**End closure for 6 in ladder cable tray**

**Who and why**
Electrical contractors need to close the dead end of an aluminium ladder tray. Today, cable loops slide out and jackets rub on the sawn rail webs. We want a closure that one fitter can mount on site.

**Must fit**
- Tray to NEMA VE 1: 152.4 mm inside the rails, bare aluminium rail webs 2 mm thick (1.85 mm at least). Over the webs, some trays run up to 1 mm wide.
- Rail lips turn outward, with 98 mm clear between them.
- Two round 14 mm holes per rail for 3/8 in hardware, 70 mm apart upright, centred between the lips, 44 ± 0.5 mm from the sawn end.

**Targets**
- Covers the sawn ends of the webs between the lips.
- Projects at most 10 mm past the sawn end, and 20 mm sideways from a rail's outer face, fixings included.
- Takes 100 N from a leaning cable and 200 N from a pushing hand (80 mm wide) with no lasting bend.
- Mass without fixings: 200 g at most, for one-handed work overhead.
- No threads or sharp corners facing the cables; burrs 0.2 mm at most.
- Tightened by one fitter with one wrench; removable when the run is extended.
- Bonded to the earthed rails without a separate wire.
- Indoors and outdoors; holds no rainwater.

**Business**
- 2,000 a year.
- Factory cost: 4 US dollars at most, fixings included, with special tooling written off over two years.
- Maker: a sheet metal shop. Any tooling it does not already own is charged to this product, and coating is sent out.

---

**What the tray end dictates**

The rails measure 152.4 + 2 × 2 = 156.4 mm over their webs, and up to 157.4 mm on a wide tray. The closure has to reach the existing holes, 44 mm back from the sawn end, and pass between lips 98 mm apart.

Two loads matter: 100 N outward from a cable and 200 N inward from a hand. Both act on the middle of the closing face, so the sheet has to resist bending across the tray. The bolts see little: 200 N over four is 50 N each in shear.

**Outside the rails or inside them**

| Layout | For | Against |
|---|---|---|
| Sheet U, flanges outside the rails | Covers the web ends; its flanges' free edges stay away from cables | Needs play for wide trays |
| Sheet U, flanges inside the rails | Lips do not limit its height | Free edges lie among the cables; web ends stay exposed |
| Moulded plastic cap | Smooth all over | Needs a mould; does not bond to the rails |

The outside U wins. The gap between its flanges is 157.4 mm, which gives 1 mm of play on a nominal tray and none on the widest.

If the bends close the gap by 0.5 mm, the flanges spring. With E = 70,000 MPa, I = 96 × 2³/12 = 64 mm⁴ (the flanges' figure, used for the slightly taller web too), a 49.5 mm lever and a 159.4 mm web, the force for 1 mm of spread is 1 ÷ [2 × (49.5³/3EI + 49.5² × 159.4/2EI)], or about 10 N. A fitter can do that by hand, and the nuts close the play just as easily.

**Bolting from one side**

| Fixing | Result |
|---|---|
| Hexagon bolt and nut | Needs a second wrench; head corners face the cables |
| Rivet | Must be drilled out to extend the run |
| Ordinary carriage bolt | Neck about 5 mm deep, longer than rail and flange together, so the nut stops on the neck |
| Short square neck bolt, ASME B18.5 | Smooth head inside, keyed neck, nut outside |

I take the short neck bolt, 3/8-16 x 3/4 in, with a serrated flange nut. The rail's holes are round, so the key has to be in the flange: a 10.5 mm square hole with 0.8 mm corners. The neck is 9.35 to 9.86 mm across flats, so the largest passes with 0.64 mm to spare. At about 13 mm across corners, it is wider than the square and keys in it.

The 19.05 mm bolt starts at the rail's inner face, so it ends 17 mm beyond the outer face. A 1 in bolt would project 23 mm and miss the limit.

**The neck sets the sheet thickness**

The standard allows necks 3.18 to 3.96 mm deep. With a 2 mm rail, a 2 mm flange makes a 4 mm stack, so the nut bears on the flange and not on the neck. The shallowest neck still enters the flange by 1.18 mm.

- **1.5 mm sheet:** the stack is 3.5 mm, and deeper necks would stand proud of it.
- **3 mm sheet:** the same U weighs about 219 g, over the limit.

A thin rail (1.85 mm) on thin sheet (1.9 mm) leaves only 3.75 mm, so the bolts are bought with necks of 3.7 mm at most.

For strength, I treat the corners as hinges and the hand as a line load at mid-span, both of which overstate the bending: 200 × 159.4/4 = 7,970 N mm. Over a section modulus of 100 × 2²/6 = 66.7 mm³, that is 120 MPa, or 132 MPa in 1.9 mm sheet. The cable's 100 N gives half as much by the same sum.

**An alloy that bends tight and weathers bare**

Aluminium 5052-H32 typically yields at about 193 MPa, but is guaranteed only to about 160 MPa, a margin of 1.2 on the thin sheet. Softer 3003-H14, guaranteed to about 115 MPa, would fall short. Steel of the same shape would weigh about 427 g. 5052-H32 also bends to an inside radius of one thickness, 2 mm, and needs no coat outdoors. Paint or anodising would insulate the joint and add an outside job.

**Placing the holes and edges**

- **Flange length:** 63 mm from the web's outer face. That is 2 mm of sheet, 4.5 mm of space to the rail end, 44 mm to the holes and 12.5 mm beyond them. The space keeps the sawn end 2.5 mm clear of the inside radius.
- **Free edge:** the nut's 19 mm flange needs 9.5 mm, so 12.5 mm leaves 3 mm of sheet outside it.
- **Height:** 96 mm for the flanges, for 2 mm of room between the lips, and 98 + 2 × 1 = 100 mm for the closing face and its bends. A 96 mm face would leave about 1 mm of each web bare at top and bottom; 100 mm covers the webs even with the plate 1 mm off centre. The flanges step in where the bends end, 2.5 mm short of the lips, or about 1 mm with hole play and sawing tolerance. The holes sit 13 mm from the flanges' top and bottom edges, 70 mm apart.
- **Outside width:** 161.4 mm.

**Made with tools the shop owns**

Each 1,000 dollars of special tooling adds 0.25 dollars to each of the 4,000 pieces made in two years. A progressive die costs many thousands, so the cost aim rules it out. A turret punch and press brake do the work with standard tools.

| Piece | Count | Material | Process | What it asks of the shape |
|---|---|---|---|---|
| Closure plate | 1 | Aluminium 5052-H32, bare | Strip sheared to 100 mm; holes punched, flanges stepped in to 96 mm and ends trimmed on the turret; two air bends; edges tumbled | One thickness, one hole size, one radius, straight edges |
| Short neck bolt 3/8-16 x 3/4 in | 4 | Zinc-plated steel; 316 stainless outdoors | Bought | Neck no deeper than the stack |
| Serrated flange nut 3/8-16 | 4 | As the bolt | Bought | Flat seat, room for a socket |

The flat blank is about 280 mm long, from strip 8 mm longer, so about 94% of the strip is used, holes and steps deducted. The holes start 41 mm from the bends, well outside a 12 mm V-die. The U is wider than its legs are long, which leaves room for the punch at the second bend.

**Fitting it at the tray end**

1. Saw the tray square, 44 mm from the hole centres, and deburr it.
2. Slide the closure over the rail webs until the holes line up.
3. Push the bolts out from inside and seat their necks in the squares.
4. Start all four nuts by hand, square the plate, then tighten evenly to about 27 N m.

To extend the run, remove the nuts and bolts and pull the plate straight off.

**Check against the brief**

| Target | Verdict |
|---|---|
| Fits the rails | Met: 157.4 mm gap, flanges 96 mm high; a tight bend springs over a wide tray |
| Covers sawn web ends | Met: the closing face and its bends are 100 mm high, so they cover the 98 mm between the lips even with the plate 1 mm off centre. The lips' own ends stay bare past the plate |
| 10 mm past the sawn end | Met: 6.5 mm nominal, about 8 mm with hole play and sawing tolerance |
| 20 mm sideways | Met: 17 mm |
| 100 N and 200 N, no lasting bend | Met by calculation: 132 MPa at most, in 1.9 mm sheet, against a guaranteed 160 MPa |
| 200 g | Met: 54.3 cm³ × 2.7 g/cm³ = 147 g |
| Nothing sharp towards cables | Domed heads inside; the 0.2 mm burr limit is to be tested |
| One wrench, removable | Removable: met. One wrench: to be tested at full torque with the shallowest neck |
| Bonded to the rails | To be tested; bare faces and the nuts' teeth serve it |
| Holds no water | Met: open above and below |
| 4 dollars | Not costed; standard tools, little scrap and no coat serve it. The plate and its fixings, zinc-plated and stainless, must be priced before release |

**Trade-offs I accept**

- The neck fit depends on the rail's thickness. A real rail should be measured before each lot, and ordinary carriage bolts must not be substituted.
- The plate has no fault-current rating and must not count as a splice or earth conductor.
- Bare aluminium under steel fixings needs its corrosion and nut torque checked at inspections.
- The plate fits one tray width and one hole pattern.

design.py (build123d, millimetres) builds the pieces and their assembly, and ends with product, the parts list, where each made piece names the folder of its shop programs. Its other words: order: each copy with the way it comes from, and how far; stands: false if it is held, hung or bolted down; mounted: what a wall, door or bench holds; part_of: the larger machine; yearly: how many are made in a year; spec: the ratings, loads, sizes and flows of such a product; tools: tool points with their payload.

FILE: design.py
"""End closure for a 6 in aluminium ladder cable tray: one sheet, bent into a U that laps both side rails."""
from build123d import *

# Mate: ladder tray to NEMA VE 1; the flanges lie on the outer faces of its rail webs
TRAY_WIDTH = 152.4  # inside the rails
RAIL_WEB = 2  # thickness of each rail's web
SIDE_PLAY = 1  # over both rails together; on a wider tray about 10 N springs the flanges 1 apart

# Plate
SHEET = 2  # 0.080 in: rail and flange together take the whole neck of the bolt
BEND_RADIUS = SHEET
HEIGHT = 100  # web and bends: cover the 98 between the rails' lips, even 1 off centre
FLANGE_HEIGHT = 96  # passes between the lips
FLANGE = 63  # from the web's outer face to the free edge
GAP = TRAY_WIDTH + 2 * RAIL_WEB + SIDE_PLAY
WIDTH = GAP + 2 * SHEET
MATERIAL = "aluminium 5052-H32"

# Mate: 3/8-16 x 3/4 in short square neck bolts to ASME B18.5, heads inside the tray, and serrated flange nuts.
# The standard's neck is 3.18 to 3.96 deep and ends within the 4 of rail and flange, so the nut's teeth bear on
# the flange. The bolts are bought with necks of 3.7 at most, to allow for a thin rail (1.85) and sheet (1.9).
# The four bolts and nuts come loose in a bag with the plate and are left out
HOLE = 10.5  # across the flats
HOLE_RADIUS = 0.8
HOLE_PITCH = 70
HOLE_TO_END = 12.5  # from the centre to the flange's free edge
HOLE_Y = HOLE_TO_END - FLANGE
HOLE_LEVELS = [(HEIGHT - HOLE_PITCH) / 2, (HEIGHT + HOLE_PITCH) / 2]


def make_closure_plate():
    """Origin at the foot of the web, in the middle of its outer face; the flanges point to -y."""
    with BuildPart() as plate:
        # Web and flanges: the outside shape, less the room for the tray
        with BuildSketch() as section:
            Rectangle(WIDTH, FLANGE, align=(Align.CENTER, Align.MAX))
            with Locations((0, -SHEET)):
                Rectangle(GAP, FLANGE, align=(Align.CENTER, Align.MAX), mode=Mode.SUBTRACT)
            # Bends, of one thickness all round
            fillet(section.vertices().group_by(Axis.Y)[1], BEND_RADIUS)
            fillet(section.vertices().group_by(Axis.Y)[-1], BEND_RADIUS + SHEET)
        extrude(amount=HEIGHT)

        # Flanges stepped in at top and bottom, from the end of the bends to the free edge
        with BuildSketch(Plane.YZ):
            with Locations([(-FLANGE, 0), (-FLANGE, HEIGHT)]):
                Rectangle(FLANGE - BEND_RADIUS - SHEET, HEIGHT - FLANGE_HEIGHT, align=(Align.MIN, Align.CENTER))
        extrude(amount=WIDTH / 2, both=True, mode=Mode.SUBTRACT)

        # Square bolt holes, in line through both flanges
        with BuildSketch(Plane.YZ):
            with Locations([(HOLE_Y, z) for z in HOLE_LEVELS]):
                RectangleRounded(HOLE, HOLE, HOLE_RADIUS)
        extrude(amount=WIDTH / 2, both=True, mode=Mode.SUBTRACT)
    return plate.part


if __name__ == "__main__":
    assembly = Compound(children=[
        Location((0, 0, 0)) * make_closure_plate(),  # Closure plate-1
    ])

PLATE = "Closure plate-1"
product = {
    "name": "Cable tray end closure plate",
    "yearly": 2000,
    "part_of": "ladder cable tray",
    "pieces": {"Closure plate": {"folder": "closure_plate", "material": MATERIAL, "finish": "aluminium"}},
    "order": [{"put": [PLATE]}],
    "stands": False,  # bolted to the side rails
    "mounted": [PLATE],  # the rails hold it only at its four bolt holes
    "spec": {
        "size": [WIDTH, FLANGE, HEIGHT],
        "grams": 147,
        "watts_lost": 0,  # in no circuit; left bare, so that the bolts bond it to the earthed rails
        "mates": [
            *[[PLATE, "NEMA VE 1 tray side", [side * GAP / 2, HOLE_Y, HEIGHT / 2], [-side, 0, 0]]
              for side in (-1, 1)],
            *[[PLATE, "ASME B18.5 short square neck 3/8 in", [side * GAP / 2, HOLE_Y, z], [-side, 0, 0]]
              for side in (-1, 1) for z in HOLE_LEVELS],
        ],
        "swap": {"pull": [0, 1, 0], "grip": PLATE, "release": "four nuts and bolts", "live": False, "tools": True},
        "loads": [
            # A cable that leans on the middle of the web
            {"on": PLATE, "newtons": 100, "way": [0, 1, 0], "at": [0, -SHEET, HEIGHT / 2]},
            {"on": PLATE, "newtons": 200, "way": [0, -1, 0], "at": [0, 0, HEIGHT / 2]},
        ],
    },
}
